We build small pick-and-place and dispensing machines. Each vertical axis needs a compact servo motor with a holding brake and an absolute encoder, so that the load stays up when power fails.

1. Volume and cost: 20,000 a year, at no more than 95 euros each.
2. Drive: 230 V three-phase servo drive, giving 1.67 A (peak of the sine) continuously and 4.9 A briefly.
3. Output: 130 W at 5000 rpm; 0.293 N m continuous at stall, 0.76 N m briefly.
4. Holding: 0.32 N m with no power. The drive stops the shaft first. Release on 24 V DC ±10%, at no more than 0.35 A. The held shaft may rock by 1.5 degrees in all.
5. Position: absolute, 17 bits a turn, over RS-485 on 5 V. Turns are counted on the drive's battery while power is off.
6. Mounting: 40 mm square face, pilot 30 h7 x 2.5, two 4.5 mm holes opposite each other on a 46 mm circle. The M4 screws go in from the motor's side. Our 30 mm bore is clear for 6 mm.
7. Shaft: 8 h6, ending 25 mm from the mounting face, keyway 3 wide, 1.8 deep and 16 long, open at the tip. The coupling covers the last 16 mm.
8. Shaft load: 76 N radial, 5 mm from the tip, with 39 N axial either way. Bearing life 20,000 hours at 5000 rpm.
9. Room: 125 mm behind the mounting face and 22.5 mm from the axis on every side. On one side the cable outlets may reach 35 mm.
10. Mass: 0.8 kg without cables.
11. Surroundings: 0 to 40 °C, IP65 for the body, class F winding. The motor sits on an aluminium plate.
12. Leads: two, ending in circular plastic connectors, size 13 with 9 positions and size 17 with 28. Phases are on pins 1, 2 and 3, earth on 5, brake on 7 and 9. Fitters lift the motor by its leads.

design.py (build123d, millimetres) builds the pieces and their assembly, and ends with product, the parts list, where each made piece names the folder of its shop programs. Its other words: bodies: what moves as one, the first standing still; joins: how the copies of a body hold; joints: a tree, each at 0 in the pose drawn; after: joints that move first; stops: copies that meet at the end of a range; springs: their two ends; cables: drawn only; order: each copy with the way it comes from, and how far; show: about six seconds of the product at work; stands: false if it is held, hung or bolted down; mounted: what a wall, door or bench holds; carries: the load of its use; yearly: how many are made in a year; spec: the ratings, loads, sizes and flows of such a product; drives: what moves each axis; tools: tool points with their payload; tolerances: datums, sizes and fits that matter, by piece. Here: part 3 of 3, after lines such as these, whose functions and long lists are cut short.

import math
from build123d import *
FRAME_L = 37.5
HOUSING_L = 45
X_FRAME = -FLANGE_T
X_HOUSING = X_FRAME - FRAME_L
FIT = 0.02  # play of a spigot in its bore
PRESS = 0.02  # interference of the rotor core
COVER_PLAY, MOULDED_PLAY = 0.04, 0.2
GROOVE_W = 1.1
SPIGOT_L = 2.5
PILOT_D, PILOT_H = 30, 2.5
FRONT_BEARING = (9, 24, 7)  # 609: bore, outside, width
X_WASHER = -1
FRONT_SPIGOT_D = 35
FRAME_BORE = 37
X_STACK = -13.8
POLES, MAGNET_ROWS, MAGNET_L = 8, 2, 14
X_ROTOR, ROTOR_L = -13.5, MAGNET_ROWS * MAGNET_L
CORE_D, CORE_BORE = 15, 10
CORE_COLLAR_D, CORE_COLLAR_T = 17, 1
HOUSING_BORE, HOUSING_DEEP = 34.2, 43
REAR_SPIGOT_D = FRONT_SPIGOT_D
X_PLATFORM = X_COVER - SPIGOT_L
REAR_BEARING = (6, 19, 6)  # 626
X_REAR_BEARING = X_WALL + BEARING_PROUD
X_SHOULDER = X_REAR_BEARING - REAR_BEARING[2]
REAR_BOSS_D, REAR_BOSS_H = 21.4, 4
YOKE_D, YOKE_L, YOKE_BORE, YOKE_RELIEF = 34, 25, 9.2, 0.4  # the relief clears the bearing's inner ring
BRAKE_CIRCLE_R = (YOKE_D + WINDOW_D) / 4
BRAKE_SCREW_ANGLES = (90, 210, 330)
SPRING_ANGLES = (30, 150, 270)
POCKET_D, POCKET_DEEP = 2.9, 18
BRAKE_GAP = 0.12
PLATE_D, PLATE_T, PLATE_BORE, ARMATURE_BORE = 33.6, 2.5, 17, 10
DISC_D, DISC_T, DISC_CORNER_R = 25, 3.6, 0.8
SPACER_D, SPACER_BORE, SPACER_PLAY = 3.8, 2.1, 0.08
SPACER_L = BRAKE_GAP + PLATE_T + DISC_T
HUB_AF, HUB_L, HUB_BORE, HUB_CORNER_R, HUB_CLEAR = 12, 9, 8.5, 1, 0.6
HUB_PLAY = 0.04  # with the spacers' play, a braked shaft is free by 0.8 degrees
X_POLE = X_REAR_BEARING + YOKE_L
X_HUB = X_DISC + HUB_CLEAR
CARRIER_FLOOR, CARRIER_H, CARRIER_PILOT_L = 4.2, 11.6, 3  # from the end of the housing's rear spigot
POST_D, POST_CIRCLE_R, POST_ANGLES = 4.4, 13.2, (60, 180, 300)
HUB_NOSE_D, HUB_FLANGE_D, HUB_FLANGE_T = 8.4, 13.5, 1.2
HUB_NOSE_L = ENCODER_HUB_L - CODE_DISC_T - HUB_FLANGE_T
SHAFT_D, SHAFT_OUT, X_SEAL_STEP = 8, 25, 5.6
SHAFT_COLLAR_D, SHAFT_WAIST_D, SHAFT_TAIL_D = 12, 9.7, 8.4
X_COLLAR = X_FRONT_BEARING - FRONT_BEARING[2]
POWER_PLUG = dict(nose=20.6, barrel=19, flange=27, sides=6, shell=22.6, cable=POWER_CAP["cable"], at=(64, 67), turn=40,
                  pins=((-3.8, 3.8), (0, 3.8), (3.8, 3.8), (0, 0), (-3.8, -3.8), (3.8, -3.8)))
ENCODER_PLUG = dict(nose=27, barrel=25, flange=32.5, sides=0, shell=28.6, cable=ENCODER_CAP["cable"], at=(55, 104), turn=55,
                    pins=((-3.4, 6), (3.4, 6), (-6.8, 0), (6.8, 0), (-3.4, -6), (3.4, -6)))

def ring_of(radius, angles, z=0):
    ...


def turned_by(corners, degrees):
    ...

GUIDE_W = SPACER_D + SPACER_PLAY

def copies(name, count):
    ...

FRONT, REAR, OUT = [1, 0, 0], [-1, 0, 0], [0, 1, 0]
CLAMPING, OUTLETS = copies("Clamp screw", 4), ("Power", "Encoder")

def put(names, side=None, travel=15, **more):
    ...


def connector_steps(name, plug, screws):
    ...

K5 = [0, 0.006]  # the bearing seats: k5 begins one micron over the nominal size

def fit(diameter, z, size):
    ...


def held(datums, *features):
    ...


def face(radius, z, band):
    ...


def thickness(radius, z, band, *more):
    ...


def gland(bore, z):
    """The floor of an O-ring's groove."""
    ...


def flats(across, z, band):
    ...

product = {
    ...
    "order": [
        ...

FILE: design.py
        # The shim is chosen by a depth gauge, from the carrier's posts to the bearing
        put("@carrier", REAR), put("Encoder shim-1", REAR), put("@hub with magnet", REAR), put("Hub screw, thread lock-1", REAR),
        # The disc's tracks are centred to 0.003 under a microscope as the shaft turns, and then its glue is cured by light
        put("Code disc-1", REAR),
        # The board is shifted on its posts until the sensor's signals are even all round, and then screwed down
        put("@board", REAR), put(copies("Board screw, thread lock", 3), REAR, 20),
        put("Encoder cover-1", REAR, 25), put(copies("Cover screw, thread lock", 4), REAR, 30),
        put("Encoder grommet gasket-1", OUT), put("@Encoder outlet", OUT), put(copies("Cap screw, thread lock", 4)[2:], OUT),
        put("Rating label-1", (0, 0, 1)), put("Rating label-2", (0, -1, 0)),
        *connector_steps("Power", POWER_PLUG, CLAMPING[:2]), *connector_steps("Feedback", ENCODER_PLUG, CLAMPING[2:]),
    ],
    "show": [{"move": {"brake release": BRAKE_GAP}, "seconds": 0.6}, {"move": {"shaft": 1080}, "seconds": 2.4}, {"move": {"shaft": 900}, "seconds": 0.8},
             {"move": {"shaft": 0}, "seconds": 1.8}, {"move": {"brake release": 0}, "seconds": 0.6}],
    "carries": [{"on": ["Shaft-1"], "newtons": 76}, {"on": ["Shaft-1"], "newtons": 39, "way": REAR}],
    "tolerances": {
        # The lengths of shaft, flange, frame and housing keep the wave washer's room between 1.0 and 1.65: 29 to 18 N of preload
        "Shaft": held([(-5.2, 0, X_COLLAR), (-FRONT_BEARING[0] / 2, 0, X_COLLAR + 3)],
                      fit(SHAFT_D, SHAFT_OUT / 2, "h6"), fit(FRONT_BEARING[0], X_COLLAR + 3, K5), fit(REAR_BEARING[0], X_SHOULDER + 2, K5),
                      fit(CORE_BORE + PRESS, X_ROTOR - MAGNET_L, "js5"), face(3.7, X_REAR_BEARING, 0.05), face(4.4, X_HUB + HUB_L, 0.05),
                      {"at": [-SHAFT_TAIL_D / 2, 0, X_POLE], "size": "h10"}),
        "Rotor core": held([(-7, 0, CORE_COLLAR_T), (-CORE_BORE / 2, 0, -MAGNET_L)], fit(CORE_BORE, -MAGNET_L, "H6")),
        "Front flange": held([(-19, 0, X_FRAME), (-PILOT_D / 2, 0, 1)], fit(PILOT_D, 1, "h7"), fit(FRONT_BEARING[1] + FIT / 2, X_COLLAR + 3, "JS6"),
                             fit(FRONT_SPIGOT_D - FIT, X_FRAME - 1.6, "h6"), gland(FRONT_SPIGOT_D, X_FRAME - GROOVE_W / 2), face(10, X_WASHER, 0.05)),
        "Stator frame": held([(-19.4, 0, -FRAME_L), (-FRAME_BORE / 2, 0, -FRAME_L / 2)], fit(FRAME_BORE, -FRAME_L / 2, "H7"), fit(FRONT_SPIGOT_D, -2, "H7"),
                             face(19, 0, 0.05), face(18, X_STACK - X_FRAME, 0.1)),
        "Brake housing": held([(-19.4, 0, 0), (-(FRAME_BORE - FIT) / 2, 0, 1.6)], fit(FRAME_BORE - FIT, 1.6, "h6"), gland(FRAME_BORE, GROOVE_W / 2),
                              fit(REAR_BEARING[1] + FIT / 2, X_SHOULDER + 2 - X_HOUSING, "JS6"), fit(HOUSING_BORE, -HOUSING_DEEP / 2, "H9"),
                              fit(REAR_SPIGOT_D - COVER_PLAY, -HOUSING_L - 1.6, "h7"), gland(REAR_SPIGOT_D, -HOUSING_L - GROOVE_W / 2),
                              fit(REAR_BOSS_D, -HOUSING_L - SPIGOT_L - 2, "h9"), face(8.9, X_SHOULDER - X_HOUSING, 0.03), face(12, -HOUSING_DEEP, 0.03),
                              face(16, X_PLATFORM - X_HOUSING, 0.05)),
        "Encoder cover": held([(-18.5, 0, 0), (-REAR_SPIGOT_D / 2, 0, -1.6)], fit(REAR_SPIGOT_D, -1.6, "H7")),
        "Encoder carrier": held([(-POST_CIRCLE_R - 1.6, 0, 0)], face(POST_CIRCLE_R + 1.6, CARRIER_H, 0.1)),
        "Encoder hub": held([(-3.7, 0, 0), (-(REAR_BEARING[0] + FIT / 2) / 2, 0, 2)], fit(REAR_BEARING[0] + FIT / 2, 2, "JS6"), face(6.2, HUB_NOSE_L + HUB_FLANGE_T, 0.03)),
        # The pockets' depth and the springs' free length hold their force within 6%
        "Brake yoke": held([(-15, 0, 0)], face(12, -YOKE_L, 0.03), {"at": [-YOKE_D / 2, 0, -YOKE_L / 2], "size": "js10"},
                           *[{"at": list(at), "place": 0.05} for at in ring_of(BRAKE_CIRCLE_R, SPRING_ANGLES, -POCKET_DEEP)]),
        "Brake hub": held([(-5, 0, HUB_L), (-HUB_BORE / 2, 0, HUB_L / 2)], face(5, 0, 0.1), *flats(HUB_AF, HUB_L / 2, 0.005)),
        # These three thicknesses hold the brake's gap within 0.035
        # Spacers and notches are held within 0.03 across, so that they add no more than 0.24 degrees to the shaft's rocking
        "Gap spacer": thickness(1.5, SPACER_L, 0.01, {"at": [-SPACER_D / 2, 0, SPACER_L / 2], "size": [-0.03, 0.03]}),
        "Brake armature": thickness(10, PLATE_T, 0.01, *[{"at": list(at), "place": 0.015} for a in BRAKE_SCREW_ANGLES for at in
                                                         turned_by([(BRAKE_CIRCLE_R + 1, side * GUIDE_W / 2, PLATE_T / 2) for side in (-1, 1)], a)]),
        "Friction disc": thickness(10, DISC_T, 0.015, *flats(HUB_AF + HUB_PLAY, DISC_T / 2, 0.01)),
    },
    "stands": False,
    "mounted": ["Front flange-1"],
    "spec": {"grams": 680, "volts": 230, "watts": 130, "ip": 65, "ambient": 40, "rpm": 5000, "mates": [["Front flange-1", "PCD 46"]],
             "loads": [{"joint": "shaft", "newton_metres": 0.76}]},
}
